Hand-over note: tracked carrier for a plant-hire firm

The customer hires machines to builders and landscapers. Crews now barrow slabs, soil and bagged material across gardens and rough sites. They want a radio-controlled flatbed carrier on two rubber tracks, driven electrically at 48 V, with a petrol generating set aboard to recharge it. Plan for 300 a year.

**Load.** 500 kg, spread over the bed. A 1,200 x 800 mm pallet must sit fully on it. People load by hand, so the bed may be at most 550 mm high.

**Size.** At most 1,600 mm long, 1,100 wide and 900 high over everything, for site gates and the firm's vans. Unladen mass 200 kg, for their tail lifts.

**Ground.** At least 120 mm clearance, and no more than 35 kPa on lawns when laden.

**Driving.** 3.2 km/h, with 1,600 W of rated drive power. Laden, it must climb 5 degrees all day and 20 degrees for short ramps, turn on the spot on concrete, and stay put on 20 degrees with the power off.

**Energy.** Three hours' work on one filling of petrol, and 20 minutes on level ground with the engine off, for work indoors.

**Safety.** The operator may stand 50 m away. If the signal is lost, drive must be cut within half a second and the machine held. A stop button on the machine does the same.

**Treatment.** Hirers are untrained. They drive into walls, leave it in the rain and return it caked in mud, and the depot then hoses it down. A depot fitter must be able to change a track with hand tools, and reach batteries and engine without cutting or unpicking anything. Parts that take the knocks should be replaceable.

---

**What the slopes and turns ask**

I start with the drive. The weight target is 200 kg, but my parts list adds up to about 232, so I size for 732 kg laden, or 7.18 kN. I take rolling resistance on soft ground as a tenth of the weight.

A ten-tooth sprocket on a 72 mm pitch track has a pitch radius of 10 x 72 / 2π = 115 mm. Each track then needs:

- on the level, 41 N m;
- on 5 degrees, 77 N m;
- on 20 degrees, 179 N m.

A turn on the spot on concrete is worse than the ramp. With friction of 0.8, 736 mm of track on the ground and a 720 mm gauge, each track must pull 0.8 x 7,181 x 736 / (4 x 720) = 1.47 kN to scrub round. With rolling resistance that is 209 N m.

One 1,600 W motor with clutches could drive both tracks, but it can't turn them opposite ways without a steering gearbox. Two 800 W motors can, with no clutch to wear. At 3,000 rpm each gives 2.55 N m. Through 40:1 at 92 % that is 94 N m steady, and 280 at the 7.6 N m peak. The gearbox is rated for 300 N m peak. The sprocket turns at 75 rpm, so the speed is 75 x 10 x 72 mm = 54 m/min, or 3.2 km/h.

A spring-applied 6 N m brake on each motor's tail holds 6 x 40 = 240 N m at the sprocket without power. Gravity on 20 degrees asks 141.

**Tracks and wheels that live in mud**

I choose bought tracks 180 mm wide. Five road wheels a side at 184 mm pitch put 736 mm on the ground, which gives 7,181 / (2 x 0.18 x 0.736) = 27 kPa.

The sprocket sits high, at 228 mm. With its track on the ground it would be at 135 mm, and the 135 mm gearbox flange would hang 67 mm above the ground.

A sprocket overhung on the gearbox would put every kerb strike into the gearbox bearings. Instead it runs between two 4 mm side plates, with a bought flange bearing at the shaft's outer end. The gearbox is piloted. The flange unit's spigot has 1.5 mm of play, so it centres on the shaft before its nuts are tightened. The shaft is heat-treated 42CrMo4. On the 26 mm left beneath a keyway, 280 N m gives 81 MPa in torsion.

I leave out springs. Sprung bogies would ride better but add pivots that fill with grit. The price is a frame that twists on uneven ground.

The road wheels have two rims 66 mm apart, straddling guide lugs 60 mm wide overall. Their webs are 5 mm thick, and 10 at the hub. At 4 and 8 mm I estimate 140 MPa against a yield of 160 when the laden machine steers on two diagonal wheels. A quarter more thickness brings that to 140 / (1.25 x 1.25) = 90 MPa, a margin of 1.8 where I want 1.5. At 3,000 wheels a year die casting in aluminium A380 suits them, with treads and bearing seats turned afterwards. Idlers and sprockets, 600 a year each, are sand-cast in ductile iron. Road wheels, idlers and top rollers run on sealed bearings.

The idler sits in a fork on a square slide, pushed back by an M12 screw. It can go 15 mm back as the track stretches and 55 mm forward, so that the lugs pass over the rims and the track levers off sideways.

**A frame for two diagonal wheels**

The worst case is the laden machine on two diagonal wheels, 3.6 kN on each. Three 40 x 40 x 2.5 cross members join the track frames. If the end two resist the twist alone, each passes 3.59 x 368 / 640 = 2.1 kN from side to side. Over half their 602 mm length that is 0.63 kN m at each end, about 155 MPa in S235. Webs inside the track frames back the plates at the rear and middle members. The front one has none, but there the skid plate also ties the two frames together. What the bare plates bear there, and the fatigue of the members' end welds, must still be worked out.

The generating set goes at the rear, where its oil filler and plug can be reached, and the batteries go in a tray ahead of it. The set's highest point is 428 mm up. The deck frame starts 20 mm above that, which puts the bed at 480 mm.

The deck is 2 mm S355 on a frame of 30 mm tube. Its widest clear bay is 295 mm. Under 4.3 kPa a simply supported strip sees 70 MPa. A 3 mm plate would resist dents better but adds 9 kg to a machine that is already heavy.

At 300 a year I avoid press tools. Sheets are laser-cut and folded, and tubes are sawn or draw-bent. They are welded, then painted. This asks for plain folds, vent holes in closed tubes and masked threads.

**Knocks, water and the stop circuit**

The control box hangs on the front of the headboard, behind a bumper of three 25 mm hoops that stands 53 mm ahead of the lid's screws. A wall 365 to 465 mm high would pass under the upper two and strike the box, so the third sits level with the box's lower edge, on brackets welded under the deck's front corners. Six M8 bolts release the bumper. The box has a foam lid seal and a breather in its floor. Five keyed plugs below the deck part it from the chassis, and no cable crosses a moving joint.

The contactor, both brakes and the engine's run relay hang on one 12 V rail. The stop button breaks that rail directly. So does a watchdog relay, 0.2 s after the radio pulses end, without help from the microcontroller.

Four 12 V, 20 Ah blocks hold 960 Wh. Level driving takes 2 x 41 x 7.85 = 644 W at the sprockets, or about 800 W from the battery. With half the charge usable, that is some 35 minutes. The regulator passes 30 A, or 1.44 kW, so the engine keeps up on the level. The tank holds 666 x 137 x 47 mm, 4.3 litres.

**Assembly and service**

Track frames are welded first, then joined by the cross members, bed, tray and posts. After painting, the wheels go up into open slots, then come idlers, gear motors, sprockets and tracks. Batteries and generating set drop in from above before the deck closes the top. Twelve M8 bolts hold the deck. With these, the plugs and the fuel hose undone, it lifts off and everything beneath is open.

**Check against the brief**

- Payload 500 kg spread: met in the plate, at 70 MPa against 355; missed in the frame, which is also to be tested. I estimate the welds at the end posts' feet just under yield on two diagonal wheels. They need gussets or thicker posts, worked out with the extra load that stiffer posts draw from the twist, for the cross members' margin of 235 / 155 = 1.5.
- Pallet, 1,200 x 800 mm: met. The deck is clear for 1,243 mm behind the bumper's tabs and 856 mm between the rails.
- Bed height: met, 480 mm against 550.
- Length: met, 1,453 mm against 1,600, with the idlers fully back.
- Width: met, 969 mm against 1,100, from fuel cap to top roller bolt.
- Height: met, 816 mm against 900.
- Mass 200 kg: missed, about 232 by estimate. What do the firm's tail lifts carry? If less than the finished machine weighs, mass must come out, starting with the batteries.
- Clearance: met, 140 mm against 120. Ground pressure: met, 27 kPa on average against 35.
- Voltage, speed and power: met, 48 V, 3.2 km/h and 1,600 W by the motors' rating. That draws about 19 A each, which the controllers allow for a minute at a time.
- 5 degrees all day: met on torque, 77 against 94 N m. At full speed it draws 1.5 kW, slightly more than the regulator passes, which would slowly drain the battery. Brakes and contactor take another 2 x 20 + 5 W, about 50 with the converter's loss. After a minute of heavier draw, or 54 m of ramp, the controllers therefore hold themselves to 14.5 A each. Together that is 1.44 - 0.05 = 1.39 kW, or 3.2 x 1.39 / 1.5 = 3.0 km/h on long climbs. Whether the engine keeps up its full output all day is to be tested.
- 20 degrees and turning on concrete: met on torque, 179 and 209 against 280 N m, for short spells only. A thermistor watches each motor.
- Holding on 20 degrees: met, 141 against 240 N m.
- Three hours on a filling: to be tested. At about a litre an hour it gives four.
- 20 minutes with the engine off: to be tested.
- Stop button: it breaks the rail directly, but a cut within half a second isn't shown. The release times of contactor and brakes must be worked out and tested.
- Lost signal: to be tested. The rail drops 0.2 s after the receiver's pulses end, so the receiver's delay and those release times must together stay within 0.3 s. Stopping distance and the 50 m reach are also to be tested.
- Rain, mud and hosing: to be tested.
- Driving into walls: not shown. Laden, at full speed, it brings 0.5 x 732 x 0.9² = 296 J. Whether the bumper takes that within its 53 mm must be calculated, then tried.
- Track change and access: met by the layout; the time they take is to be tested.
- Replaceable parts: met for bumper, tank and control box, which unbolt; missed for rails, headboard and the lowest hoop's brackets, which are welded to the deck, and for the skid plate, welded to the chassis. All must be bolted on, with joints that still carry bumper and tank and tie the track frames.

Some weak spots stay open. A load of 150 to 200 kg on one spot would probably dent the deck; if the firm expects such loads, it needs closer ribs. A wall 330 to 347 mm high passes under the lowest hoop and bends the headboard's lower lip, which must go 20 mm higher. There is no brake resistor, so a long laden descent must be slow until one is sized and added. From 58 V the controllers slow the machine to a stop by themselves, which is to be tested with a full battery. On a 20 degree climb the fuel outlet runs dry with two fifths of the petrol left, and the battery must finish the ramp. The tank needs a second outlet at its rear end.

**Open points**

The model below doesn't have these changes yet.

- Release waits for the post feet, the cross members' ends, bolted rails, headboard, hoop brackets and skid plate, the weak spots above, and the answers on tail lifts and spot loads.
- It also waits for the calculations and tests named above.

design.py (build123d, millimetres) builds the pieces and their assembly, and ends with product, the parts list, where each made piece names the folder of its shop programs. Its other words: bodies: what moves as one, the first standing still; joins: how the copies of a body hold; joints: a tree, each at 0 in the pose drawn; stops: copies that meet at the end of a range; couples: gears, screws, belts and cables; followers: pushed along until they touch; rolls: how it runs on the floor; cables: drawn only; order: each copy with the way it comes from, and how far; show: about six seconds of the product at work; along: threaded on before the wire is fixed; carries: the load of its use; yearly: how many are made in a year; spec: the ratings, loads, sizes and flows of such a product; drives: what moves each axis; tools: tool points with their payload; tolerances: datums, sizes and fits that matter, by piece. Part 1 of 4:

FILE: design.py
"""Remote tracked cargo crawler: a 48 V series hybrid flatbed on two rubber tracks."""

from math import acos, atan2, cos, degrees, dist, pi, radians, sin, tan

from build123d import *


RIGHT, LEFT = -1, 1
SIDES = (RIGHT, LEFT)

# Rubber track 180 x 72 x 39
TRACK_Y, TRACK_W, TRACK_LINKS = 360, 180, 39
BELT_T, TREAD_H, CORD_H = 14, 14, 7.6
GUIDE_IN, GUIDE_OUT, GUIDE_H = 12, 30, 25
WINDOW_L = 32

# Running gear
WHEEL_R, WHEEL_PITCH, WHEEL_COUNT, WHEEL_MID_X = 78, 184, 5, 15
WHEEL_Z = TREAD_H + BELT_T + WHEEL_R
WHEEL_XS = [WHEEL_MID_X + (k - WHEEL_COUNT // 2) * WHEEL_PITCH for k in range(WHEEL_COUNT)]
RIM_IN, RIM_OUT, RIM_T, RIM_EDGE, WEB_T, WEB_DISH, WHEEL_HUB_R, WHEEL_WAIST_R = 33, 52, 5, 1.2, 5.5, 3, 29, 25
HAUNCH_R, ROOT_IN, ROOT_OUT = 55, 27, 37.5  # from this radius in, each web thickens to its root at the bearing's shoulder, to bear the guide lugs' side thrust
SPROCKET_X, SPROCKET_Z, SPROCKET_R = 495, 228, 107
TEETH, TOOTH_H, TOOTH_ROOT, TOOTH_TIP, TOOTH_W = 10, 14, 26, 14, 18
SPROCKET_HUB_R, SPROCKET_HUB_HALF, SPROCKET_HOLES, SPROCKET_HOLE_D, SPROCKET_HOLE_R = 26, 35, 5, 46, 63
IDLER_X, IDLER_Z, IDLER_R, IDLER_W, IDLER_HUB_R = -522, 222, 107, 20, 30
IDLER_HOLES, IDLER_HOLE_D, IDLER_HOLE_R = 8, 34, 70
CAST_WEB, CAST_RIM, CAST_DRAFT, HUB_STOCK, HUB_NECK = 6, 10, 2, 2, 13
ROLLER_X, ROLLER_Z, ROLLER_R, ROLLER_W, ROLLER_GAP = 30, 322, 28, 25, 2

# Sealed bearings of C3 play, 6204 with circlips DIN 472 in the wheels and 6202 in the rollers: bore, outside, width, inner ring's outside
WHEEL_BEARING, ROLLER_BEARING = (20, 47, 14, 28.6), (15, 35, 11, 21.4)
HUB_HALF, SHOULDER_HALF, SHOULDER_D, COLLAR_D, LEAD_IN, CORE_DRAFT = 52, 32, 41, 25, 0.8, 1.2
COLLAR_HALF = SHOULDER_HALF - 0.2  # the outer rings stop on the hub's shoulders before the inner rings meet the collar
WHEEL_BORE, ROLLER_BORE = WHEEL_BEARING[1] - 0.025, ROLLER_BEARING[1] - 0.02  # about P7 and N7: the outer rings turn under load
SLIP = 0.02  # off each shaft that slides into a bearing or hub
WHEEL_SEAT, ROLLER_SEAT = WHEEL_BEARING[0] - SLIP, ROLLER_BEARING[0] - SLIP
CLIP_D, CLIP_T, CLIP_GROOVE, CLIP_AT = 49.5, 1.75, 1.85, 46.2
AXLE_M, AXLE_END, AXLE_SLOT, AXLE_LAND = 12, 29, 12.5, 4  # the plates bear on the plain land behind the thread
STUB_END, STUB_SHOULDER_D, STUB_TAP, STUB_TAP_DEPTH, ROLLER_LAND_D = 24, 20, 6, 16, 30

# Track frame; "out" is measured outward from a track's centre plane
PLATE_T, BEAM_IN = 4, 55
BEAM_OUT = BEAM_IN + PLATE_T
AXLE_HALF = BEAM_IN - 0.4  # an axle goes freely between the painted plates, and its nuts draw their lobes onto its shoulders
BEAM_TOP, BEAM_REAR, BEAM_KNEE, COVER_T = 238, -345, 266, 2
LOBE_Z, LOBE_HALF, NOTCH_APEX, NOTCH_R, NOSE_R, NOSE_HEEL = 78, 50, 168, 19, 69, 404
TAIL = [(BEAM_REAR, 188, 10), (-395, 150, 20), (-385, 94, 10)]
PLATE_HOLES, PLATE_HOLE_D = [(105, 183), (382, 243)], 18
SMALL_HOLE_AHEAD, SMALL_HOLE_Z, SMALL_HOLE_D = 35, 144, 7
INNER_WINDOWS, INNER_WINDOW = [(-165, 186), (205, 186)], (140, 60)
BRACKET_W, BRACKET_TAB_W, BRACKET_LAP, BRACKET_T = 40, 30, 20, 6

# Idler plates and tensioner
OUTER_BOLT, INNER_BOLT, INNER_EAR = (-258, 177), (-304, 210), 20
IDLER_PLATE_TAIL = [(-382, 82, 60), (-512, 139, 60), (-576, 180, 25), (-574, 256, 20)]
TAKE_UP, SLACKEN = 15, 55  # back as the track stretches; forward until its guide lugs pass over the rims
CHEEK_NOSE, CHEEK_NOSE_Z, STOP_Z, STOP_M = 16, 250, 234, 8
STOP_L = 14  # its tip stays clear of the idler's hub when the axle nuts draw the plates in
CHEEK_T = PLATE_T - 1  # leaves the fork 1 of play to each idler plate
MUD_SLOT, MUD_SLOT_AHEAD = (48, 22), 44  # in each cheek, behind the idler plate's slot
STOP_X = IDLER_X - CHEEK_NOSE - TAKE_UP - STOP_M / 2
FORK_X, FORK_T, FORK_LOW, FORK_TOP = -402, 6, 200, 300
FORK_NOTCH_HALF, FORK_NOTCH = 42, 14  # the guide lugs of a sagging track pass through it
HOUSING, HOUSING_WALL, HOUSING_FRONT, CLAMP_XS = 50, 4, -140, (-320, -238)
SLIDE, SLIDE_WALL, SLIDE_FRONT, SLIDE_PLAY = 40, 3, -214, 0.1
HOUSING_Z = BEAM_TOP + HOUSING / 2
HOUSING_SHIFT = (HOUSING - SLIDE) / 2 - HOUSING_WALL - SLIDE_PLAY  # the clamp screws hold the slide against the far wall
TENSION_L = 140

# Drive: flange unit UCFC207, keys DIN 6885
FLANGE_D, FLANGE_T, FLANGE_PCD, FLANGE_ANGLE, SPIGOT_D, NIPPLE_ANGLE = 135, 11, 110, -15, 90, 120
PILOT_HOLE, FLOAT_HOLE = SPIGOT_D + 0.3, SPIGOT_D + 1.5  # the gearbox is piloted; the flange unit centres on the shaft and is then bolted fast
INSERT_D, INSERT_FROM, INSERT_TO, SET_SCREW_AT, BOSS_R, NIPPLE_AT = 49, -6.5, 36.4, 30.5, 40, 18
SHAFT_D, JOURNAL_D, SHAFT_IN, SHAFT_OUT, PULLER_M, PULLER_DEPTH = 30, 35, -108, 94, 16, 24
KEY_W, KEY_H, KEY_L, KEY_DEPTH, KEYWAY_TO, KEY_ATS = 8, 7, 63, 4, 18.3, (0, -72)
SHAFT_SEAT, JOURNAL_SEAT, KEY_SEAT = SHAFT_D - SLIP, JOURNAL_D - SLIP, KEY_W - 0.03  # keyway P9
RATIO, GEARBOX_L, GEARBOX_D, OUTPUT_NOSE = 40, 100, 120, 23.5
MOTOR_L, MOTOR_D, MOTOR_FLANGE_T, MOTOR_PCD, MOTOR_LEAD_AT, MOTOR_LEAD_R = 130, 92, 8, 106, 114, 72
SHIELD_L, STACK_IN = 15, 28  # from each end of the motor to its windings and to its stack
BRAKE_L, BRAKE_D, BRAKE_PCD, BRAKE_M, BRAKE_LEAD_AT = 38, 84, 72, 4, 20  # size 06
LEAD_ANGLE = FLANGE_ANGLE + 90
FRAME_Y = TRACK_Y - BEAM_OUT
MOTOR_Y = FRAME_Y - GEARBOX_L
BRAKE_Y = MOTOR_Y - MOTOR_L

# Chassis, trays, battery and generator set
MEMBER, MEMBER_WALL, MEMBER_LOW = 40, 2.5, 142
MEMBER_XS = REAR_X, MID_X, FRONT_X = -295, 25, 345  # each under a deck rib, with two posts
MEMBER_TOP = MEMBER_LOW + MEMBER
WEB_LOW, WEB_XS = MEMBER_LOW, (REAR_X + MEMBER / 2 - COVER_T, 121)  # in each beam, between road wheels; the rear one backs the whole depth of the cross member's wall
SHORT_WEB_LOW, SHORT_WEB_X = WHEEL_Z + WHEEL_R + 4, MID_X + MEMBER / 2 - COVER_T  # over the middle wheel, in line with the cross member's wall
POST_Y, MID_POST_Y, POST_WALL, PAD_L, PAD_W, PAD_BOLT = 240, 185, 2, 110, 48, 38
TRAY_T, TRAY_HALF, TRAY_SIDE, TRAY_LAP, TRAY_GAP, BATTERY_STOP_H = 2, 185, 25, 14, 0.5, 28
DRAIN, TRAY_DRAINS, SKID_DRAINS = (70, 14), [(100, -150), (100, 150), (244, -75), (244, 75)], [(435, y) for y in (-240, -80, 80, 240)]
SKID_PATH = [(FRONT_X + MEMBER / 2 - TRAY_LAP, MEMBER_LOW - TRAY_T / 2), (518, MEMBER_LOW - TRAY_T / 2), (574, 197), (574, 262)]  # under and ahead of the gear motors
SKID_R, SKID_SEAT = 3, [(520, 134, 20), (581, 194, 20), (581, 269, 10), (510, 295)]  # the inner side plate's nose, which it is welded to
BATTERY_W, BATTERY_L, BATTERY_H, TERMINAL_X, TERMINAL_IN = 77, 181, 170, 25, 19
FOAM, FOAM_SQUEEZE, FOAM_YS = (150, 20, 6), 2, (-150, -30, 30, 150)
TERMINAL_D, TERMINAL_H, LUG_H, MAIN_D = 12, 12, 7, 9
FOAM_GAP = FOAM[2] - FOAM_SQUEEZE
BATTERY_X, BATTERY_Z = FRONT_X - MEMBER / 2 - FOAM_GAP - BATTERY_W, MEMBER_LOW + FOAM_GAP
BATTERY_STOP_X = BATTERY_X - BATTERY_W - FOAM_GAP - TRAY_T
STRAP_T, STRAP_W, STRAP_Y, STRAP_FOOT, STRAP_PLAY, STRAP_STUD_L = 2, 30, 115, 14, 1.5, 16
STRAP_TOP, STRAP_FEET = BATTERY_Z + BATTERY_H + STRAP_T, [(BATTERY_STOP_X - 23, MEMBER_LOW), (FRONT_X, MEMBER_TOP)]
REGULATOR, REGULATOR_H, REGULATOR_X = (80, 160), 45, 100
POST_UNIT, POST_UNIT_DEPTH, POST_UNIT_Z = (36, 60), 30, 330  # fuse holder and current sensor, on the front posts beside the pack's end terminals
BED_T, BED_HALF, BED_H, BED_HOLE = 3, 72, 25, 60
BED_ENDS, BED_TOP = (REAR_X + MEMBER / 2, MID_X - MEMBER / 2), MEMBER_LOW + BED_H
ENGINE_X, CRANK_H, MOUNT_X, MOUNT_Y, MOUNT_H, ENGINE_FOOT_T, CYLINDER_LEAN = sum(BED_ENDS) / 2, 110, 105, 50, 20, 8, 25
ENGINE_Z = BED_TOP + MOUNT_H
CRANKCASE_HALF, GENERATOR_R, GLAND_Y, GLAND_M, GLAND_THREAD = 65, 85, 145, 20, 8

# Deck, rails and headboard
DECK_L, DECK_W, DECK_Z, DECK_T = 1270, 900, 480, 2
DECK_TUBE, DECK_WALL = 30, 1.5
DECK_TUBE_Z = DECK_Z - DECK_T - DECK_TUBE / 2
DECK_LOW = DECK_TUBE_Z - DECK_TUBE / 2
OPENING, OPENING_R, OPENING_XS = (44, 72), 6, (-250, 283)
DECK_HOLE, DECK_HOLE_D = (-370, -395), 16
POST_L = DECK_LOW - 2 * PLATE_T - MEMBER_TOP
RAIL_D, RAIL_H, TUBE_WALL, BEND_R, RAIL_POST_D, RAIL_POST_XS, VENT_D = 22, 160, 1.5, 44, 20, (-310, 345), 3
RAIL_Y, RAIL_REAR, RAIL_FRONT = (DECK_W - RAIL_D) / 2, -(DECK_L - DECK_TUBE) / 2, 649
NOTCH_BACK = 6  # a notched tube ends this far short of the other tube's axis
FOOT_PLAY, POST_VENT_UP, RAIL_VENT_AHEAD = 0.6, 10, 90  # the feet stand on the frame, in notches of the deck plate
HEAD_X, HEAD_T, HEAD_HALF, HEAD_UP, HEAD_DOWN, HEAD_LIP = DECK_L / 2, 1.5, 360, 210, 150, 22
HEAD_LEAN, HEAD_PANEL, PANEL_HALF, HEAD_TAB_H, HEAD_TAB_L, HEAD_MARGIN = 37, 142, 334, 40, 28, 7
HEAD_R = 2.5  # inside its bends
HEAD_FLAT = HEAD_HALF - HEAD_T - HEAD_R - 1
HEAD_SHOULDER = RAIL_H + HEAD_TAB_H / 2 + 3

# Bumper
BUMPER_D, BUMPER_Y, BUMPER_X, BUMPER_R, UPRIGHT_Y = 25, 418, 768, 45, 250
BUMPER_BOLT_Y, BUMPER_BOSS_D, TAB_AHEAD, TAB_W, HOOP_CAP_D, HOOP_CAP_T = 382, 16, 19, 22, 24, 3
BUMPER_BOLT_XS = (HEAD_X - DECK_TUBE / 2, RAIL_FRONT)
BUMPER_TAB_ZS = (DECK_Z, DECK_Z + RAIL_H + RAIL_D / 2)
BUMPER_SPAN = BUMPER_TAB_ZS[1] - BUMPER_TAB_ZS[0]
LOW_HOOP_Z = 360  # level with the control box's lower edge, and high enough for a track to come off under the brackets
LOW_HOOP_BOLT = (BUMPER_BOLT_XS[0], LOW_HOOP_Z)
LOW_SPAN = BUMPER_TAB_ZS[0] + PLATE_T / 2 - LOW_HOOP_Z
HOOP_OUT = BUMPER_Y + 8 - TRACK_Y  # the brackets' inner faces, under the flat of the deck's side tubes

# Fuel tank
TANK_X, TANK_Z, TANK_L, TANK_H, TANK_W, TANK_WALL, TANK_END_T = 46, 583, 666, 140, 50, 1.5, 2
TANK_EAR, TANK_BOLT_OUT, TANK_BOLT_UP, HANGER_W, HANGER_T, HANGER_TOP = 32, 19, 42, 30, 6, 651
TANK_Y = -(DECK_W / 2 + HANGER_T + TANK_W / 2 + TANK_END_T)
NECK_D, NECK_M, NECK_BORE, NECK_H, NECK_THREAD, NECK_PILOT, NECK_PILOT_L, CAP_D, CAP_H = 38, 36, 28, 34, 14, 31.8, 3, 56, 25
OUTLET_AHEAD, OUTLET_D, OUTLET_H, OUTLET_PILOT, TAP_M, TAP_DROP = 131, 20, 9, 13.8, 10, 12
NECK_SHOULDER, PILOT_PLAY = NECK_H - NECK_THREAD - 4, 0.2

BOX_X, BOX_W, BOX_H, BOX_D, BOX_Z, BOX_T = HEAD_X + HEAD_T, 710, 324, 60, 526, 1
LID_LAP, LID_PLAY, LID_SCREW_AT = 16, 2, 51
LIP, LIP_SCREW_IN, LID_SCREW_PITCH = 22, 9, 160  # a lip runs round inside the box's rim, and carries the seal and the lid's standoffs
SEAL_IN, SEAL_W, SEAL_T, SEAL_GAP, LID_STANDOFF_D = 14, 6, 4.5, 3, 7.1
CORNER_GAP = 0.3  # closed with seam sealer before painting
BOX_SCREWS = [(-285, 645), (285, 645), (-285, 410), (285, 410), (0, 509)]
PHASE_Y, BATTERY_PLUG_Y, SIGNAL_Y = MOTOR_Y - MOTOR_LEAD_AT, 180, 238
PLUGS = {  # place, thread, and the angle of the key that lets each plug into its own socket only
    "Battery plus": (-BATTERY_PLUG_Y, 25, 0), "Battery minus": (BATTERY_PLUG_Y, 25, 120), "Signal": (SIGNAL_Y, 25, 240),
    "Right phase": (-PHASE_Y, 32, 0), "Left phase": (PHASE_Y, 32, 180)}
PLUG_Z, PLUG_RING, PLUG_CLEAR, PLUG_KEY = 410, 7, 15, 4  # the ring and the headboard's hole are so much larger than the thread
PLUG_INSIDE, PLUG_FLANGE, PLUG_NOSE, PLUG_TAIL = 28, 3, 15, 58
PANEL_AT, SWITCH_Z, SOCKET_Z, ANTENNA_Z, SWITCH_M, SOCKET_M, ANTENNA_M, BREATHER_M = 26, 570, 395, 440, 22, 20, 6, 12
UNIT_DEPTH, SMALL_DEPTH, EAR_T, EAR = 38, 24, 3, 6
CONTROLLER, CONTROLLERS = (90, 150), [(-PHASE_Y, 565), (PHASE_Y, 565)]
BLOCK, BLOCK_AT = (44, 80), (0, 590)
CONTACTOR, CONTACTOR_AT = (50, 70), (-215, 590)
CHARGE_FUSE, CHARGE_FUSE_AT = (40, 24), (-245, 450)
CONVERTER, CONVERTER_AT = (60, 44), (228, 640)
RECEIVER, RECEIVER_AT = (40, 26), (276, 455)
BOARD, BOARD_AT, BOARD_T, BOARD_R, BOARD_HOLE_IN, STANDOFF_H = (100, 110), (250, 550), 1.6, 2, 4.5, 10
BOARD_PLUGS = {  # places on the board
    "supply": (-22, 48), "contactor": (-42, 37), "right controller": (-43, 15), "left controller": (-43, -8), "right brake": (-26, -48),
    "left brake": (-12, -48), "engine": (4, -48), "receiver": (26, -48), "charger": (43, -28), "stop": (24, 48)}

# Rubber-lined clips for the regulator's leads and the fuel hose
LEAD_D, PHASE_D, CLIP_REACH, CLIP_FOOT, CLIP_ASIDE = 10, 13, 15, 2, 7
HOSE_CLIP_Y, STRAP_CLIP_X, POST_CLIP_Z = -330, 270, 340
CLIP_RISE = LEAD_D / 2 + CLIP_FOOT

# Fasteners by thread: across flats, bolt head, nut, lock nut; washers: bore, outside, thickness; weld nuts DIN 929: flats, height, pilot
HEX = {4: (7, 2.8, 3.2, 5), 6: (10, 4, 5.2, 7), 8: (13, 5.3, 6.8, 9.2), 10: (16, 6.4, 8.4, 11.4), 12: (18, 7.5, 10.8, 14.4)}
WASHER = {6: (6.4, 12, 1.6), 8: (8.4, 16, 1.6), 12: (13, 24, 2.5)}
WELD_NUT = {8: (14, 6.5, 10.5), 10: (17, 8, 12.5), 12: (19, 10, 14.8)}
FLANGED_NUT = (26, 12)  # DIN 6923 M12: flange, height
CLINCH = (11, 4, 8.7)  # M6: outside, height, shank
CLEAR = {3: 3.2, 4: 4.5, 6: 6.6, 8: 9, 10: 11, 12: 13}
THREAD_CHAMFER = 1.3
EDGE_BREAK = 0.3  # milled on the free edges of sheets too large for the tumbler; left undrawn

LOW = (Align.CENTER, Align.CENTER, Align.MIN)
HIGH = (Align.CENTER, Align.CENTER, Align.MAX)


# ---------------------------------------------------------------- sketches and places

def polar(r, angle, about=(0, 0)):
    return about[0] + r * cos(radians(angle)), about[1] + r * sin(radians(angle))


def ring_of(diameter, count, first=0, about=(0, 0)):
    return [polar(diameter / 2, first + 360 * k / count, about) for k in range(count)]


def outline(corners, plane=Plane.XY):
    """A face through corners (x, y) or (x, y, radius)."""
    if sum(a[0] * b[1] - a[1] * b[0] for a, b in zip(corners, corners[1:] + corners[:1])) < 0:
        corners = corners[::-1]
    with BuildSketch() as face:
        Polygon(*[c[:2] for c in corners], align=None)
        for x, y, *radius in corners:
            if radius:
                fillet(face.vertices().sort_by_distance((x, y, 0))[0], radius[0])
    return plane * face.sketch


def turned(corners):
    """The half section (radius, z) of a piece about z."""
    return outline(corners, Plane.XZ)


def both_ends(half):
    return half + [(r, -z, *rest) for r, z, *rest in reversed(half) if z]


def folded(path, t, plane, r=None):
    """The section of sheet t thick along its middle line; every bend's inside radius is r, or else t."""
    r = r or t
    ways = [atan2(b[1] - a[1], b[0] - a[0]) for a, b in zip(path, path[1:])]
    edges = {1: [], -1: []}
    for point, before, after in zip(path, ways[:1] + ways, ways + ways[-1:]):
        turn = (after - before + pi) % (2 * pi) - pi
        for hand, edge in edges.items():
            corner = polar(hand * t / 2 / cos(turn / 2), degrees(before + turn / 2) + 90, point)
            edge.append((*corner, r if turn * hand > 0 else r + t) if turn else corner)
    return outline(edges[1] + edges[-1][::-1], plane)


def box_section(w, h, wall, plane=Plane.XY):
    with BuildSketch() as face:
        RectangleRounded(w, h, 2 * wall)
        RectangleRounded(w - 2 * wall, h - 2 * wall, wall, mode=Mode.SUBTRACT)
    return plane * face.sketch


def tube_section(d, plane=Plane.XY):
    with BuildSketch() as face:
        Circle(d / 2)
        Circle(d / 2 - TUBE_WALL, mode=Mode.SUBTRACT)
    return plane * face.sketch


def discs(d, places, plane=Plane.XY):
    with BuildSketch() as face:
        with Locations(*places):
            Circle(d / 2)
    return plane * face.sketch


def hexagon(flats):
    return outline(ring_of(flats / cos(pi / 6), 6))


def across(x, y, z, way, angle=0):
    """Local z along way * y, local x at angle above the forward direction."""
    return Location((x, y, z), (-90 * way, 0, 0)) * Rot(0, 0, -way * angle)


def on_track(side, x, z, out=0, way=1, angle=0):
    """A place in the running gear; way 1 points outward, -1 inward."""
    return across(x, side * (TRACK_Y + out), z, side * way, angle)


def upright_plate(side, out, t=PLATE_T):
    """For a plate drawn in x and z whose inner face lies at out."""
    return across(0, side * (TRACK_Y + out + t / 2) + t / 2, 0, -1)


def forward(x, y, z):
    """Local z forward, local x to the left, local y up."""
    return Location(Plane((x, y, z), x_dir=(0, 1, 0), z_dir=(1, 0, 0)))


def in_box(place, depth=BOX_T):
    return forward(BOX_X + depth, *place)


def on_wall(side, z, out=0, way=1, depth=PANEL_AT):
    return across(BOX_X + depth, side * (BOX_W / 2 + out), z, side * way)


def hanging(x, y, z):
    return Location((x, y, z), (180, 0, 0))


# ---------------------------------------------------------------- track

TRACK_WHEELS = [(WHEEL_XS[0], WHEEL_Z, WHEEL_R), (WHEEL_XS[-1], WHEEL_Z, WHEEL_R), (SPROCKET_X, SPROCKET_Z, SPROCKET_R),
                (ROLLER_X, ROLLER_Z, ROLLER_R), (IDLER_X, IDLER_Z, IDLER_R)]


def track_wraps():
    """For each wheel that bends the track: centre, radius, the angle where the track arrives, its wrap and the free run after it."""
    pairs = list(zip(TRACK_WHEELS, TRACK_WHEELS[1:] + TRACK_WHEELS[:1]))
    leans = [acos((a[2] - b[2]) / dist(a[:2], b[:2])) for a, b in pairs]
    leaves = [degrees(atan2(b[1] - a[1], b[0] - a[0]) - lean) for (a, b), lean in zip(pairs, leans)]
    return [(a[:2], a[2], leaves[k - 1], (leaves[k] - leaves[k - 1]) % 360, dist(a[:2], b[:2]) * sin(leans[k])) for k, (a, b) in enumerate(pairs)]


WRAPS = track_wraps()
TRACK_STRETCHES = [radians(wrap) * (r + CORD_H) + run for _, r, _, wrap, run in WRAPS]


def track_point(s, h):
    """The point s along the cords and h outside the track's inner face."""
    s %= sum(TRACK_STRETCHES)
    for (centre, r, arrives, wrap, _), stretch in zip(WRAPS, TRACK_STRETCHES):
        if s <= stretch:
            angle = min(degrees(s / (r + CORD_H)), wrap)
            return polar(s - radians(angle) * (r + CORD_H), arrives + angle + 90, polar(r + h, arrives + angle, centre))
        s -= stretch


def track_loop(h):
    with BuildSketch() as face:
        with BuildLine():
            arcs = [CenterArc(centre, r + h, arrives, wrap) for centre, r, arrives, wrap, _ in WRAPS]
            for a, b in zip(arcs, arcs[1:] + arcs[:1]):
                Line(a @ 1, b @ 0)
        make_face()
    return face.sketch


def track_block(s, sections):
    """A lug or window at s through sections (z, start, end, base, top, taper)."""
    wires = []
    for z, start, end, base, top, taper in sections:
        corners = [(start, base), (end, base), (end - taper, top), (start + taper, top)]
        wires.append(Wire.make_polygon([(*track_point(s + ds, h), z) for ds, h in corners]))
    return Solid.make_loft(wires, ruled=True)


def make_track():
    pitch, root, crown = sum(TRACK_STRETCHES) / TRACK_LINKS, BELT_T - 4, BELT_T + TREAD_H
    first_window = sum(TRACK_STRETCHES[:2]) + radians(-WRAPS[2][2] % 360) * (SPROCKET_R + CORD_H)
    windows = [first_window + k * pitch for k in range(TRACK_LINKS)]
    half = [(GUIDE_IN + 1, -13, 19, root, crown, 3), (32, -2, 34, root, crown, 4), (76, 6, 36, root, crown, 4), (TRACK_W / 2 - 1, 7, 37, root, crown - 4, 4)]
    tread = [(-z, -end, -start, *rest) for z, start, end, *rest in reversed(half)] + half
    with BuildPart() as track:
        extrude(track_loop(BELT_T), TRACK_W / 2, both=True)
        extrude(track_loop(0), TRACK_W / 2, both=True, mode=Mode.SUBTRACT)
        add([track_block(s + pitch / 2, tread) for s in windows])
        add([track_block(s + pitch / 2, [(hand * GUIDE_IN, -16, 16, 4, -GUIDE_H, 9), (hand * (GUIDE_OUT - 7), -16, 16, 4, -GUIDE_H, 9), (hand * GUIDE_OUT, -16, 16, 4, -5, 3)])
             for s in windows for hand in SIDES])
        add([track_block(s, [(hand * (GUIDE_IN - 0.5), -WINDOW_L / 2, WINDOW_L / 2, -3, BELT_T + 4, 0) for hand in SIDES]) for s in windows], mode=Mode.SUBTRACT)
    return track.part


# ---------------------------------------------------------------- wheels

def wheel_bore():
    """The seat of one 6204 bearing, from its shoulder past the DIN 472 groove to the hub's end."""
    r = WHEEL_BORE / 2
    return [(SHOULDER_D / 2, SHOULDER_HALF), (r, SHOULDER_HALF), (r, CLIP_AT), (CLIP_D / 2, CLIP_AT), (CLIP_D / 2, CLIP_AT + CLIP_GROOVE), (r, CLIP_AT + CLIP_GROOVE),
            (r, HUB_HALF - LEAD_IN), (r + LEAD_IN, HUB_HALF)]


def road_wheel_skin(stock=0):
    """Half of the die-cast skin: hub, dished web, rim, and the gap for the guide lugs; stock lies on the hub's end and the tread."""
    web, inside, edge = RIM_IN + WEB_T, WHEEL_R - RIM_T, WHEEL_R - RIM_EDGE
    return [(WHEEL_HUB_R - 1, HUB_HALF + stock), (WHEEL_HUB_R, ROOT_OUT, 4), (HAUNCH_R, web - WEB_DISH, 80), (inside, web - 1, 3), (inside + 1, RIM_OUT, 1), (edge, RIM_OUT),
            (WHEEL_R + stock, RIM_OUT - RIM_EDGE - stock), (WHEEL_R + stock, RIM_IN + RIM_EDGE + stock), (edge, RIM_IN), (WHEEL_WAIST_R, ROOT_IN, 5)]


WHEEL_CORE = (SHOULDER_D / 2 - SHOULDER_HALF * tan(radians(CORE_DRAFT)), 0)  # where the two cores meet


def make_road_wheel():
    with BuildPart() as wheel:
        revolve(turned(both_ends([WHEEL_CORE, *wheel_bore(), *road_wheel_skin()])))
    return wheel.part


def cast_disc_skin(hub_r, rim_r, rim_w):
    """Half of a sand-cast disc wheel's skin, from the turned hub's shoulder to the parting line."""
    slope, inside = tan(radians(CAST_DRAFT)), rim_r - CAST_RIM
    neck = hub_r + HUB_STOCK + 1
    return [(neck, HUB_NECK), (neck + slope * (HUB_NECK - CAST_WEB / 2), CAST_WEB / 2, 3), (inside, CAST_WEB / 2, 3),
            (inside + slope * rim_w, rim_w / 2, 1.5), (rim_r - slope * rim_w / 2, rim_w / 2, 1.5), (rim_r, 0)]


def turned_hub(r, half):
    return [(r - LEAD_IN, half), (r, half - LEAD_IN), (r, HUB_NECK + HUB_STOCK + 1)]


def drafted_holes(d, pcd, count, first=0):
    """Holes through a cast web, narrowest at the parting line."""
    flare = CAST_WEB * tan(radians(2 * CAST_DRAFT))
    with BuildPart() as holes:
        with Locations(*ring_of(pcd, count, first)):
            Cone(d / 2, d / 2 + flare, CAST_WEB, align=LOW)
            Cone(d / 2 + flare, d / 2, CAST_WEB, align=HIGH)
    return holes.part


def make_idler():
    with BuildPart() as idler:
        revolve(turned(both_ends(wheel_bore() + turned_hub(IDLER_HUB_R, HUB_HALF) + cast_disc_skin(IDLER_HUB_R, IDLER_R, IDLER_W))))
        add(drafted_holes(IDLER_HOLE_D, 2 * IDLER_HOLE_R, IDLER_HOLES), mode=Mode.SUBTRACT)
    return idler.part


def sprocket_teeth():
    """Teeth for a track of 72 mm pitch, drafted from the parting line."""
    def section(z):
        draft = abs(z) * tan(radians(CAST_DRAFT))
        half = [(SPROCKET_R - 6, TOOTH_ROOT / 2 + 2 - draft), (SPROCKET_R + TOOTH_H / 2, (TOOTH_ROOT + TOOTH_TIP) / 4 + 1 - draft), (SPROCKET_R + TOOTH_H - draft, TOOTH_TIP / 2 - draft)]
        return outline(both_ends(half), Plane.XY.offset(z))
    with BuildPart() as tooth:
        loft([section(z) for z in (-TOOTH_W / 2, 0, TOOTH_W / 2)], ruled=True)
    return [tooth.part.rotate(Axis.Z, 360 * k / TEETH) for k in range(TEETH)]


def make_sprocket():
    bore = [(SHAFT_D / 2, SPROCKET_HUB_HALF - LEAD_IN), (SHAFT_D / 2 + LEAD_IN, SPROCKET_HUB_HALF)]
    with BuildPart() as sprocket:
        revolve(turned(both_ends(bore + turned_hub(SPROCKET_HUB_R, SPROCKET_HUB_HALF) + cast_disc_skin(SPROCKET_HUB_R, SPROCKET_R, TOOTH_W))))
        add(sprocket_teeth())
        add(drafted_holes(SPROCKET_HOLE_D, 2 * SPROCKET_HOLE_R, SPROCKET_HOLES, 360 / TEETH), mode=Mode.SUBTRACT)
        Box(KEYWAY_TO, KEY_W, 2 * SPROCKET_HUB_HALF, align=(Align.MIN, Align.CENTER, Align.CENTER), mode=Mode.SUBTRACT)
    return sprocket.part


def threaded_end(m, shoulder, length):
    """From a shoulder to the chamfered tip of a thread."""
    return [(m / 2, shoulder), (m / 2, shoulder + length - THREAD_CHAMFER), (m / 2 - THREAD_CHAMFER, shoulder + length)]


def axle_profile():
    seat = WHEEL_SEAT / 2
    return [(COLLAR_D / 2, COLLAR_HALF), (seat, COLLAR_HALF), (seat, AXLE_HALF - LEAD_IN), (seat - LEAD_IN, AXLE_HALF), *threaded_end(AXLE_M, AXLE_HALF, AXLE_END)]


def make_wheel_axle():
    with BuildPart() as axle:
        revolve(turned(both_ends(axle_profile() + [(0, AXLE_HALF + AXLE_END)])))
    return axle.part


def roller_bore():
    r, floor = ROLLER_BORE / 2, ROLLER_W / 2 - ROLLER_BEARING[2]
    return [(ROLLER_LAND_D / 2, floor), (r, floor), (r, ROLLER_W / 2 - 0.5), (r + 0.5, ROLLER_W / 2)]


def make_top_roller():
    with BuildPart() as roller:
        revolve(turned(both_ends(roller_bore() + [(ROLLER_R - 1, ROLLER_W / 2), (ROLLER_R, ROLLER_W / 2 - 1)])))
    return roller.part


STUB_TOP = ROLLER_GAP + ROLLER_W + 0.3


def stub_seat():
    seat = ROLLER_SEAT / 2
    return [(STUB_SHOULDER_D / 2, ROLLER_GAP), (seat, ROLLER_GAP), (seat, STUB_TOP - 0.5), (seat - 0.5, STUB_TOP)]


def make_stub_axle():
    thread = [(r, -z) for r, z in reversed(threaded_end(AXLE_M, 0, STUB_END))]
    with BuildPart() as stub:
        revolve(turned([(0, -STUB_END), *thread, (STUB_SHOULDER_D / 2, 0), *stub_seat(), (0, STUB_TOP)]))
        with Locations((0, 0, STUB_TOP)):
            Cylinder(STUB_TAP / 2, STUB_TAP_DEPTH, align=HIGH, mode=Mode.SUBTRACT)
    return stub.part


# ---------------------------------------------------------------- drive

def make_drive_shaft():
    r, journal = SHAFT_SEAT / 2, JOURNAL_SEAT / 2
    with BuildPart() as shaft:
        revolve(turned([(0, SHAFT_IN), (r - 1, SHAFT_IN), (r, SHAFT_IN + 1), (r, SPROCKET_HUB_HALF), (journal, SPROCKET_HUB_HALF), (journal, SHAFT_OUT - 1), (journal - 1, SHAFT_OUT), (0, SHAFT_OUT)]))
        with Locations((0, 0, SHAFT_OUT)):
            Cylinder(PULLER_M / 2, PULLER_DEPTH, align=HIGH, mode=Mode.SUBTRACT)
        with BuildSketch(Plane.YZ.offset(SHAFT_D / 2 - KEY_DEPTH)):
            with Locations(*[(0, z) for z in KEY_ATS]):
                SlotOverall(KEY_L, KEY_SEAT, rotation=90)
        extrude(amount=KEY_H, mode=Mode.SUBTRACT)
    return shaft.part


def make_key():
    with BuildPart() as key:
        with BuildSketch(Plane.YZ.offset(SHAFT_D / 2 - KEY_DEPTH)):
            SlotOverall(KEY_L, KEY_W, rotation=90)
        extrude(amount=KEY_H)
    return key.part


def radial(r, z, angle):
    """Local z outward along a radius at angle."""
    return Rot(0, 0, angle) * Location((r, 0, z), (0, 90, 0))


def make_flange_housing():
    bore = INSERT_D / 2 + 0.05
    with BuildPart() as housing:
        revolve(turned([(bore, -5), (36, -5), (36, -8), (SPIGOT_D / 2, -8, 0.8), (SPIGOT_D / 2, 0), (FLANGE_D / 2, 0), (FLANGE_D / 2, FLANGE_T, 2),
                        (BOSS_R, FLANGE_T, 2), (BOSS_R, 26, 2), (35, 26), (35, 20), (bore, 20)]))
        extrude(discs(14, ring_of(FLANGE_PCD, 4)), FLANGE_T, mode=Mode.SUBTRACT)
        with Locations(radial(BOSS_R - 5, NIPPLE_AT, NIPPLE_ANGLE - FLANGE_ANGLE)):
            Cylinder(3, 8, align=LOW, mode=Mode.SUBTRACT)
    return housing.part


def make_flange_insert():
    with BuildPart() as insert:
        with Locations((0, 0, INSERT_FROM)):
            Cylinder(INSERT_D / 2, INSERT_TO - INSERT_FROM, align=LOW)
            Cylinder(JOURNAL_D / 2, INSERT_TO - INSERT_FROM, align=LOW, mode=Mode.SUBTRACT)
        chamfer(insert.edges().filter_by(GeomType.CIRCLE), 0.8)
        with Locations(*[radial(0, SET_SCREW_AT, angle) for angle in (0, 120)]):
            Cylinder(4, INSERT_D, align=LOW, mode=Mode.SUBTRACT)
    return insert.part


def make_grease_nipple():
    with BuildPart() as nipple:
        revolve(turned([(0, -4), (3, -4), (3, 2), (4.5, 2), (4.5, 14, 3), (0, 14)]))
    return nipple.part


def make_gearbox_case():
    r = GEARBOX_D / 2
    with BuildPart() as case:
        revolve(turned([(25.05, 3), (SPIGOT_D / 2, 3, 0.8), (SPIGOT_D / 2, 0), (FLANGE_D / 2, 0), (FLANGE_D / 2, -24, 2), (r, -24, 2), (r, -GEARBOX_L), (35, -GEARBOX_L),
                        (35, -GEARBOX_L + 4), (13.05, -GEARBOX_L + 4), (13.05, -84), (47, -84), (47, -51), (25.05, -51)]))
        extrude(discs(10, ring_of(FLANGE_PCD, 4)), -20, mode=Mode.SUBTRACT)
        extrude(discs(6, ring_of(MOTOR_PCD, 4, 45), Plane.XY.offset(-GEARBOX_L)), 15, mode=Mode.SUBTRACT)
    return case.part


def make_gearbox_output():
    floor = SHAFT_IN + BEAM_OUT - 1
    with BuildPart() as output:
        revolve(turned([(0, floor), (SHAFT_D / 2, floor), (SHAFT_D / 2, OUTPUT_NOSE - 1), (SHAFT_D / 2 + 1, OUTPUT_NOSE), (25, OUTPUT_NOSE), (25, -51.1), (45, -51.1), (45, -64), (0, -64)]))
        with Locations((0, 0, floor)):
            Box(KEYWAY_TO, KEY_W, OUTPUT_NOSE - floor, align=(Align.MIN, Align.CENTER, Align.MIN), mode=Mode.SUBTRACT)
    return output.part


def motor_shaft_end():
    """The motor's 14 mm shaft with its 5 mm key."""
    with BuildSketch() as face:
        Circle(7)
        Rectangle(9, 5, align=(Align.MIN, Align.CENTER))
    return face.sketch


def make_gearbox_input():
    with BuildPart() as pinion:
        revolve(turned([(0, -64.5), (9, -64.5), (9, -72), (16, -72), (16, -83.9), (13, -83.9), (13, -95), (0, -95)]))
        extrude(Plane.XY.offset(-GEARBOX_L) * motor_shaft_end(), 27, mode=Mode.SUBTRACT)
    return pinion.part


def make_motor_stator():
    r, shield, stack = MOTOR_D / 2, SHIELD_L - MOTOR_L, STACK_IN - MOTOR_L
    with BuildPart() as stator:
        revolve(turned([(9.55, 3), (35, 3, 0.8), (35, 0), (GEARBOX_D / 2, 0), (GEARBOX_D / 2, -MOTOR_FLANGE_T, 1), (r, -MOTOR_FLANGE_T), (r, -MOTOR_L, 2), (9.55, -MOTOR_L),
                        (9.55, shield), (38, shield), (38, stack), (25.5, stack), (25.5, -STACK_IN), (38, -STACK_IN), (38, -SHIELD_L), (9.55, -SHIELD_L)]))
        extrude(discs(CLEAR[6], ring_of(MOTOR_PCD, 4, 45)), -MOTOR_FLANGE_T, mode=Mode.SUBTRACT)
        extrude(discs(BRAKE_M, ring_of(BRAKE_PCD, 3, 60), Plane.XY.offset(-MOTOR_L)), 10, mode=Mode.SUBTRACT)
        with Locations(radial(r - 2, -MOTOR_LEAD_AT, 0)):
            Cylinder(11, MOTOR_LEAD_R - r + 2, align=LOW)
    return stator.part


def brake_shaft_end():
    with BuildSketch() as face:
        Circle(6)
        Rectangle(10, 12, mode=Mode.INTERSECT)
    return face.sketch


def make_motor_rotor():
    front = [(9.5, -SHIELD_L - 0.1), (12, -SHIELD_L - 0.1), (12, -STACK_IN), (25, -STACK_IN)]
    with BuildPart() as rotor:
        revolve(turned([(0, 3), (9.5, 3), *front, *[(r, -MOTOR_L - z) for r, z in reversed(front)], (9.5, -MOTOR_L), (0, -MOTOR_L)]))
        extrude(motor_shaft_end(), 26)
        extrude(Plane.XY.offset(-MOTOR_L) * brake_shaft_end(), -18)
    return rotor.part


def make_brake_body():
    r = BRAKE_D / 2
    with BuildPart() as body:
        revolve(turned([(12, 0), (r, 0), (r, -BRAKE_L, 2), (0, -BRAKE_L), (0, -20), (12, -20), (12, -11.2), (30, -11.2), (30, -4.8), (12, -4.8)]))
        extrude(discs(CLEAR[BRAKE_M], ring_of(BRAKE_PCD, 3, 60)), -BRAKE_L, mode=Mode.SUBTRACT)
        with Locations(radial(r - 2, -BRAKE_LEAD_AT, 0)):
            Cylinder(5, 10, align=LOW)
    return body.part


def make_brake_disc():
    with BuildPart() as disc:
        revolve(turned([(0, -1), (11, -1), (11, -5), (29, -5), (29, -11), (11, -11), (11, -17), (0, -17)]))
        extrude(brake_shaft_end(), -18, mode=Mode.SUBTRACT)
    return disc.part


# ---------------------------------------------------------------- track frame

def side_plate_face(bore, bolt_d, seat=()):
    """What both plates of a track beam share: lobes with open axle slots, and the nose for the drive."""
    nose = (SPROCKET_X, SPROCKET_Z)

    def tangent(point, hand):
        return polar(NOSE_R, degrees(atan2(point[1] - nose[1], point[0] - nose[0]) + hand * acos(NOSE_R / dist(point, nose))), nose)

    knee, heel = (BEAM_KNEE, BEAM_TOP), (NOSE_HEEL, LOBE_Z)
    lobes = [c for x in WHEEL_XS[:-1] for c in ((x + LOBE_HALF, LOBE_Z, 8), (x + WHEEL_PITCH / 2, NOTCH_APEX, NOTCH_R), (x + WHEEL_PITCH - LOBE_HALF, LOBE_Z, 8))]
    with BuildSketch() as face:
        add(outline([(BEAM_REAR, BEAM_TOP), *TAIL, (WHEEL_XS[0] - 14, LOBE_Z + 6), (WHEEL_XS[0] + 14, LOBE_Z), *lobes, (*heel, 20), *(seat or [tangent(heel, 1)]), nose, tangent(knee, -1), knee]))
        with Locations(nose):
            Circle(NOSE_R)
            Circle(bore / 2, mode=Mode.SUBTRACT)
        with Locations(*[(x, WHEEL_Z + AXLE_M / 2) for x in WHEEL_XS]):
            SlotOverall(WHEEL_R, AXLE_SLOT, rotation=90, align=(Align.MAX, Align.CENTER), mode=Mode.SUBTRACT)
        add(discs(bolt_d, ring_of(FLANGE_PCD, 4, FLANGE_ANGLE, nose)), mode=Mode.SUBTRACT)
        add(discs(PLATE_HOLE_D, PLATE_HOLES[1:]), mode=Mode.SUBTRACT)
    return face.sketch


def make_outer_side_plate():
    with BuildPart() as plate:
        extrude(side_plate_face(FLOAT_HOLE, AXLE_SLOT), PLATE_T)
        extrude(discs(PLATE_HOLE_D, PLATE_HOLES[:1]), PLATE_T, mode=Mode.SUBTRACT)
        extrude(discs(SMALL_HOLE_D, [(x + SMALL_HOLE_AHEAD, SMALL_HOLE_Z) for x in WHEEL_XS[1:]]), PLATE_T, mode=Mode.SUBTRACT)
        extrude(discs(WELD_NUT[10][2], [OUTER_BOLT]), PLATE_T, mode=Mode.SUBTRACT)
    return plate.part


def make_inner_side_plate():
    with BuildPart() as plate:
        extrude(side_plate_face(PILOT_HOLE, CLEAR[10], SKID_SEAT), PLATE_T)
        extrude(discs(WELD_NUT[10][2], [INNER_BOLT]), PLATE_T, mode=Mode.SUBTRACT)
        with BuildSketch():
            with Locations(*INNER_WINDOWS):
                SlotOverall(*INNER_WINDOW)
        extrude(amount=PLATE_T, mode=Mode.SUBTRACT)
    return plate.part


def make_beam_cover():
    with BuildPart() as cover:
        Box(BEAM_KNEE - BEAM_REAR, 2 * BEAM_IN, COVER_T, align=(Align.MIN, Align.CENTER, Align.MIN))
    return cover.part


def make_beam_web(low=WEB_LOW):
    half = [(BEAM_IN, low), (BEAM_IN, BEAM_TOP - COVER_T - 6), (BEAM_IN - 6, BEAM_TOP - COVER_T)]
    with BuildPart() as web:
        extrude(outline(half + [(-y, z) for y, z in reversed(half)]), COVER_T)
    return web.part


def make_short_web():
    return make_beam_web(SHORT_WEB_LOW)


def make_roller_bracket():
    shoulder, w, tab = BEAM_TOP - ROLLER_Z, BRACKET_W / 2, BRACKET_TAB_W / 2
    with BuildPart() as bracket:
        extrude(outline([(-tab, shoulder - BRACKET_LAP, 2), (tab, shoulder - BRACKET_LAP, 2), (tab, shoulder), (w, shoulder), (w, w, w - 1), (-w, w, w - 1), (-w, shoulder), (-tab, shoulder)]), BRACKET_T)
        Cylinder(AXLE_SLOT / 2, BRACKET_T, align=LOW, mode=Mode.SUBTRACT)
    return bracket.part


def idler_plate_face(head, bolt):
    """A plate that carries the idler's axle in a slot, on the rear wheel's axle and one bolt."""
    with BuildSketch() as face:
        add(outline(IDLER_PLATE_TAIL + head))
        with Locations((IDLER_X + SLACKEN + AXLE_M / 2, IDLER_Z)):
            SlotOverall(SLACKEN + TAKE_UP + AXLE_M + 1, AXLE_SLOT, align=(Align.MAX, Align.CENTER), mode=Mode.SUBTRACT)
        add(discs(AXLE_SLOT, [(WHEEL_XS[0], WHEEL_Z)]), mode=Mode.SUBTRACT)
        add(discs(CLEAR[10], [bolt]), mode=Mode.SUBTRACT)
    return face.sketch


def make_outer_idler_plate():
    with BuildPart() as plate:
        extrude(idler_plate_face([(-243, 206, 24), (-238, 160, 15), (-280, 142, 20), (-314, 76, 10)], OUTER_BOLT), PLATE_T)
        extrude(discs(SMALL_HOLE_D, [(WHEEL_XS[0] + SMALL_HOLE_AHEAD, SMALL_HOLE_Z - 10)]), PLATE_T, mode=Mode.SUBTRACT)
        extrude(discs(WELD_NUT[STOP_M][2], [(STOP_X, STOP_Z)]), PLATE_T, mode=Mode.SUBTRACT)
    return plate.part


def make_inner_idler_plate():
    (x, z), front = INNER_BOLT, REAR_X - MEMBER / 2 - 8
    ear = [(x + INNER_EAR, z + INNER_EAR, 12), (x + INNER_EAR, z - INNER_EAR, 12), (front, z - INNER_EAR, 6)]  # reaches over the rear cross member
    with BuildPart() as plate:
        extrude(idler_plate_face([*ear, (front, LOBE_Z, 10)], INNER_BOLT), PLATE_T)
    return plate.part


def make_tensioner_housing():
    with BuildPart() as housing:
        extrude(box_section(HOUSING, HOUSING, HOUSING_WALL, Plane.YZ), HOUSING_FRONT - BEAM_REAR)
        extrude(discs(WELD_NUT[10][2], [(x - BEAM_REAR, 0) for x in CLAMP_XS]), HOUSING, mode=Mode.SUBTRACT)
    return housing.part


def make_housing_end():
    with BuildPart() as end:
        with BuildSketch():
            RectangleRounded(HOUSING - HOUSING_WALL, HOUSING - HOUSING_WALL, 6)
            Circle(WELD_NUT[12][2] / 2, mode=Mode.SUBTRACT)
        extrude(amount=FORK_T)
    return end.part


def make_slide_tube():
    with BuildPart() as tube:
        extrude(box_section(SLIDE, SLIDE, SLIDE_WALL), SLIDE_FRONT - FORK_X)
    return tube.part


def make_slide_plug():
    with BuildPart() as plug:
        with BuildSketch():
            RectangleRounded(SLIDE - SLIDE_WALL, SLIDE - SLIDE_WALL, 4.5)
        extrude(amount=FORK_T)
    return plug.part


def make_fork_plate():
    top = (FORK_TOP - FORK_LOW) / 2
    half = [(BEAM_IN, -top), (BEAM_IN, top), (FORK_NOTCH_HALF + FORK_T, top, 2), (FORK_NOTCH_HALF, top - FORK_NOTCH, 4)]
    with BuildPart() as plate:
        extrude(outline(half + [(-y, *rest) for y, *rest in reversed(half)]), FORK_T)
        Cylinder(4, FORK_T, align=LOW, mode=Mode.SUBTRACT)  # vents the slide tube
    return plate.part


def make_fork_cheek():
    nose = IDLER_X - CHEEK_NOSE
    with BuildPart() as cheek:
        with BuildSketch():
            add(outline([(nose, FORK_LOW, 4), (FORK_X, FORK_LOW), (FORK_X, FORK_TOP), (FORK_X - 2 * FORK_T, FORK_TOP), (nose, CHEEK_NOSE_Z, 4)]))
            with Locations((IDLER_X + AXLE_M / 2, IDLER_Z)):
                SlotOverall(3 * CHEEK_NOSE, AXLE_SLOT, align=(Align.MAX, Align.CENTER), mode=Mode.SUBTRACT)
            with Locations((IDLER_X + MUD_SLOT_AHEAD, IDLER_Z)):
                SlotOverall(*MUD_SLOT, mode=Mode.SUBTRACT)
        extrude(amount=CHEEK_T)
    return cheek.part


# ---------------------------------------------------------------- chassis

def make_cross_member():
    with BuildPart() as member:
        extrude(box_section(MEMBER, MEMBER, MEMBER_WALL, Plane.XZ), FRAME_Y, both=True)
        extrude(discs(VENT_D, [(0, 0)], Plane.YZ), MEMBER, mode=Mode.SUBTRACT)
    return member.part


def make_deck_post():
    with BuildPart() as post:
        extrude(box_section(MEMBER, MEMBER, POST_WALL), POST_L)
    return post.part


def make_deck_pad():
    with BuildPart() as pad:
        with BuildSketch():
            RectangleRounded(PAD_L, PAD_W, 6)
            add(discs(WELD_NUT[8][2], [(-PAD_BOLT, 0), (PAD_BOLT, 0)]), mode=Mode.SUBTRACT)
            Circle(3, mode=Mode.SUBTRACT)
        extrude(amount=PLATE_T)
    return pad.part


MOUNTS = [(ENGINE_X + end * MOUNT_X, side * MOUNT_Y) for end in SIDES for side in SIDES]
TRAY_BAY = (MID_X + MEMBER / 2 + TRAY_GAP, FRONT_X - MEMBER / 2 - TRAY_GAP)

def engine_bed_path():
    leg, top = BED_HALF - BED_T / 2, -BED_T / 2
    return [(-leg, -BED_H), (-leg, top), (leg, top), (leg, -BED_H)]


def make_engine_bed():
    """A channel between the rear and middle cross members; the oil drains through its hole."""
    with BuildPart() as bed:
        extrude(folded(engine_bed_path(), BED_T, Plane.YZ.offset(BED_ENDS[0])), BED_ENDS[1] - BED_ENDS[0])
        extrude(discs(CLEAR[8], MOUNTS), -BED_T, mode=Mode.SUBTRACT)
        extrude(discs(BED_HOLE, [(ENGINE_X, 0)]), -BED_T, mode=Mode.SUBTRACT)
    return bed.part


def drains(places):
    with BuildSketch() as face:
        with Locations(*places):
            SlotOverall(*DRAIN)
    return face.sketch


def tray_floor():
    half, rear, front = TRAY_HALF - TRAY_T, TRAY_BAY[0] - TRAY_LAP, TRAY_BAY[1] + TRAY_LAP
    with BuildSketch() as face:
        add(outline([(rear, TRAY_T - half, 4), (front, TRAY_T - half, 4), (front, half - TRAY_T, 4), (rear, half - TRAY_T, 4)]))
        add(drains(TRAY_DRAINS), mode=Mode.SUBTRACT)
    return face.sketch


def make_belly_tray():
    mid, (start, end) = TRAY_HALF + TRAY_T / 2, TRAY_BAY
    with BuildPart() as tray:
        extrude(tray_floor(), TRAY_T)
        for side in SIDES:
            extrude(folded([(side * (TRAY_HALF - 3 * TRAY_T), TRAY_T / 2), (side * mid, TRAY_T / 2), (side * mid, TRAY_SIDE)], TRAY_T, Plane.YZ.offset(start)), end - start)
    return tray.part


def make_battery_stop():
    half = [(TRAY_HALF - 2 * TRAY_T, 0), (TRAY_HALF - TRAY_GAP, 2 * TRAY_T), (TRAY_HALF - TRAY_GAP, BATTERY_STOP_H, 3)]
    with BuildPart() as stop:
        extrude(outline(half + [(-y, *rest) for y, *rest in reversed(half)]), TRAY_T)
    return stop.part


def make_skid_plate():
    with BuildPart() as skid:
        extrude(folded(SKID_PATH, TRAY_T, Plane.XZ, SKID_R), FRAME_Y, both=True)
        extrude(drains(SKID_DRAINS), MEMBER_LOW, mode=Mode.SUBTRACT)
    return skid.part


def battery_strap_path():
    """The strap's middle line in x and z, from its foot on the tray over the blocks to its foot on the front cross member."""
    (rear_x, rear_z), (front_x, front_z), mid = *STRAP_FEET, STRAP_T / 2
    rear, front = BATTERY_STOP_X - 2 * STRAP_PLAY - mid, BATTERY_X + BATTERY_W + STRAP_PLAY + mid
    return [(rear_x - STRAP_FOOT, rear_z + mid), (rear, rear_z + mid), (rear, STRAP_TOP - mid), (front, STRAP_TOP - mid), (front, front_z + mid), (front_x + STRAP_FOOT, front_z + mid)]


def make_battery_strap():
    with BuildPart() as strap:
        extrude(folded(battery_strap_path(), STRAP_T, Plane.XZ), STRAP_W / 2, both=True)
        extrude(discs(CLEAR[10], [(x, 0) for x, _ in STRAP_FEET]), MEMBER_TOP + STRAP_T, mode=Mode.SUBTRACT)
    return strap.part


def make_battery_pad():
    with BuildPart() as pad:
        Box(*FOAM, align=LOW)
    return pad.part


def make_terminal_boot():
    r = TERMINAL_D / 2 - 0.2
    with BuildPart() as boot:
        revolve(turned([(r, 0), (r + 2.5, 0), (r + 2.5, TERMINAL_H + 2, 2), (0, TERMINAL_H + 2), (0, TERMINAL_H), (r, TERMINAL_H)]))
        Box(TERMINAL_D, MAIN_D, TERMINAL_H - 0.5, align=(Align.MIN, Align.CENTER, Align.MIN), mode=Mode.SUBTRACT)
    return boot.part


def make_battery():
    with BuildPart() as battery:
        Box(BATTERY_W, BATTERY_L, BATTERY_H, align=(Align.CENTER, Align.MAX, Align.MIN))
        fillet(battery.edges(), 3)
        extrude(discs(TERMINAL_D, [(pole * TERMINAL_X, -TERMINAL_IN) for pole in SIDES], Plane.XY.offset(BATTERY_H)), TERMINAL_H)
    return battery.part


def make_engine():
    barrel = Plane((0, 0, CRANK_H), x_dir=(0, 1, 0), z_dir=(-cos(radians(CYLINDER_LEAN)), 0, sin(radians(CYLINDER_LEAN))))
    with BuildPart() as engine:
        extrude(outline([(-80, ENGINE_FOOT_T), (80, ENGINE_FOOT_T), (80, 190, 60), (-80, 190, 40)], Plane.XZ), CRANKCASE_HALF, both=True)
        with Locations(*[(0, side * MOUNT_Y) for side in SIDES]):
            Box(2 * MOUNT_X + 30, 30, ENGINE_FOOT_T, align=LOW)
        extrude(discs(CLEAR[8], [(x - ENGINE_X, y) for x, y in MOUNTS]), ENGINE_FOOT_T, mode=Mode.SUBTRACT)
        extrude(discs(64, [(0, 0)], barrel), 175)
        for fin in range(7):
            extrude(outline([(-48, -45, 12), (48, -45, 12), (48, 45, 12), (-48, 45, 12)], barrel.offset(102 + 11 * fin)), 3)
        extrude(outline([(-38, -36, 14), (38, -36, 14), (38, 36, 14), (-38, 36, 14)], barrel.offset(175)), 28)
        extrude(discs(30, [polar(145, 180 - CYLINDER_LEAN, (0, CRANK_H))], Plane.XZ), 75, both=True)
        extrude(discs(22, [(0, 0)], Plane((-70, 0, 35), z_dir=barrel.z_dir)), 40)  # oil filler with dipstick, toward the open rear
        extrude(hexagon(14), ENGINE_FOOT_T)  # oil drain plug
    return engine.part


def make_fan_cover():
    with BuildPart() as cover:
        revolve(turned([(0, 0), (100, 0), (100, 62, 18), (72, 62), (66, 98, 12), (0, 98)]))
        with BuildSketch(Plane.XY.offset(98)):
            with PolarLocations(40, 16):
                SlotOverall(24, 6)
        extrude(amount=-6, mode=Mode.SUBTRACT)
    return cover.part


def make_generator():
    with BuildPart() as generator:
        revolve(turned([(0, 0), (GENERATOR_R, 0), (GENERATOR_R, 105, 8), (40, 105), (40, 112, 4), (0, 112)]))
        with Locations(radial(GENERATOR_R, GLAND_Y - CRANKCASE_HALF, 0)):
            Cylinder(GLAND_M / 2, GLAND_THREAD, align=HIGH, mode=Mode.SUBTRACT)
        with BuildSketch(Plane.XY.offset(105)):
            with PolarLocations(58, 12):
                SlotOverall(24, 9)
        extrude(amount=-8, mode=Mode.SUBTRACT)
    return generator.part


def make_generator_gland():
    r = GLAND_M / 2
    with BuildPart() as gland:
        revolve(turned([(0, -GLAND_THREAD), (r, -GLAND_THREAD), (r, 14, 4), (LEAD_D / 2, 14), (LEAD_D / 2, 0), (0, 0)]))
        with BuildSketch():
            add(hexagon(24))
            Circle(LEAD_D / 2, mode=Mode.SUBTRACT)
        extrude(amount=5)
    return gland.part


def make_air_filter():
    with BuildPart() as housing:
        extrude(outline([(-55, -22, 8), (15, -22, 8), (15, 70, 16), (-55, 70, 16)]), 70)
        extrude(discs(36, [(-25, -30)], Plane.XY.offset(8)), 40)  # carburettor bowl
        extrude(discs(7, [(-25, -30)], Plane.XY.offset(48)), 14)  # hose barb
    return housing.part


def make_silencer():
    with BuildPart() as silencer:
        extrude(outline([(-75, -30, 22), (30, -30, 22), (30, 65, 22), (-75, 65, 22)], Plane.XZ), -90)
        extrude(discs(22, [(45, 15)], Plane.YZ.offset(-70)), -85)
        extrude(discs(19, [(45, 15)], Plane.YZ.offset(-80)), -75, mode=Mode.SUBTRACT)
    return silencer.part


def make_engine_mount():
    with BuildPart() as mount:
        Cylinder(12.5, MOUNT_H, align=LOW)
        Cylinder(4, MOUNT_H + 20, align=LOW)
        Cylinder(4, 14, align=HIGH)
    return mount.part


# ---------------------------------------------------------------- deck

def make_deck_plate():
    with BuildPart() as plate:
        with BuildSketch():
            Rectangle(DECK_L, DECK_W)
            with Locations(*[(x, 0) for x in OPENING_XS]):
                RectangleRounded(*OPENING, OPENING_R, mode=Mode.SUBTRACT)
            add(discs(DECK_HOLE_D, [DECK_HOLE]), mode=Mode.SUBTRACT)
            add(discs(BUMPER_BOSS_D, [(BUMPER_BOLT_XS[0], side * BUMPER_BOLT_Y) for side in SIDES]), mode=Mode.SUBTRACT)
            for side in SIDES:
                with Locations(*[(x, side * DECK_W / 2) for x in RAIL_POST_XS]):
                    SlotOverall(RAIL_D + RAIL_POST_D + FOOT_PLAY, RAIL_POST_D + FOOT_PLAY, rotation=90, mode=Mode.SUBTRACT)
                with Locations((-DECK_L / 2, side * DECK_W / 2)):
                    RectangleRounded(DECK_TUBE + RAIL_D + FOOT_PLAY, 2 * RAIL_D + FOOT_PLAY, (RAIL_D + FOOT_PLAY) / 2, mode=Mode.SUBTRACT)
        extrude(amount=DECK_T)
    return plate.part


def mitres(length):
    """The plan of a frame tube along x whose long side lies at +y."""
    a, b = length / 2 + DECK_TUBE / 2, length / 2 - 1.5 * DECK_TUBE
    return outline([(-b, -DECK_TUBE), (b, -DECK_TUBE), (a, DECK_TUBE), (-a, DECK_TUBE)])
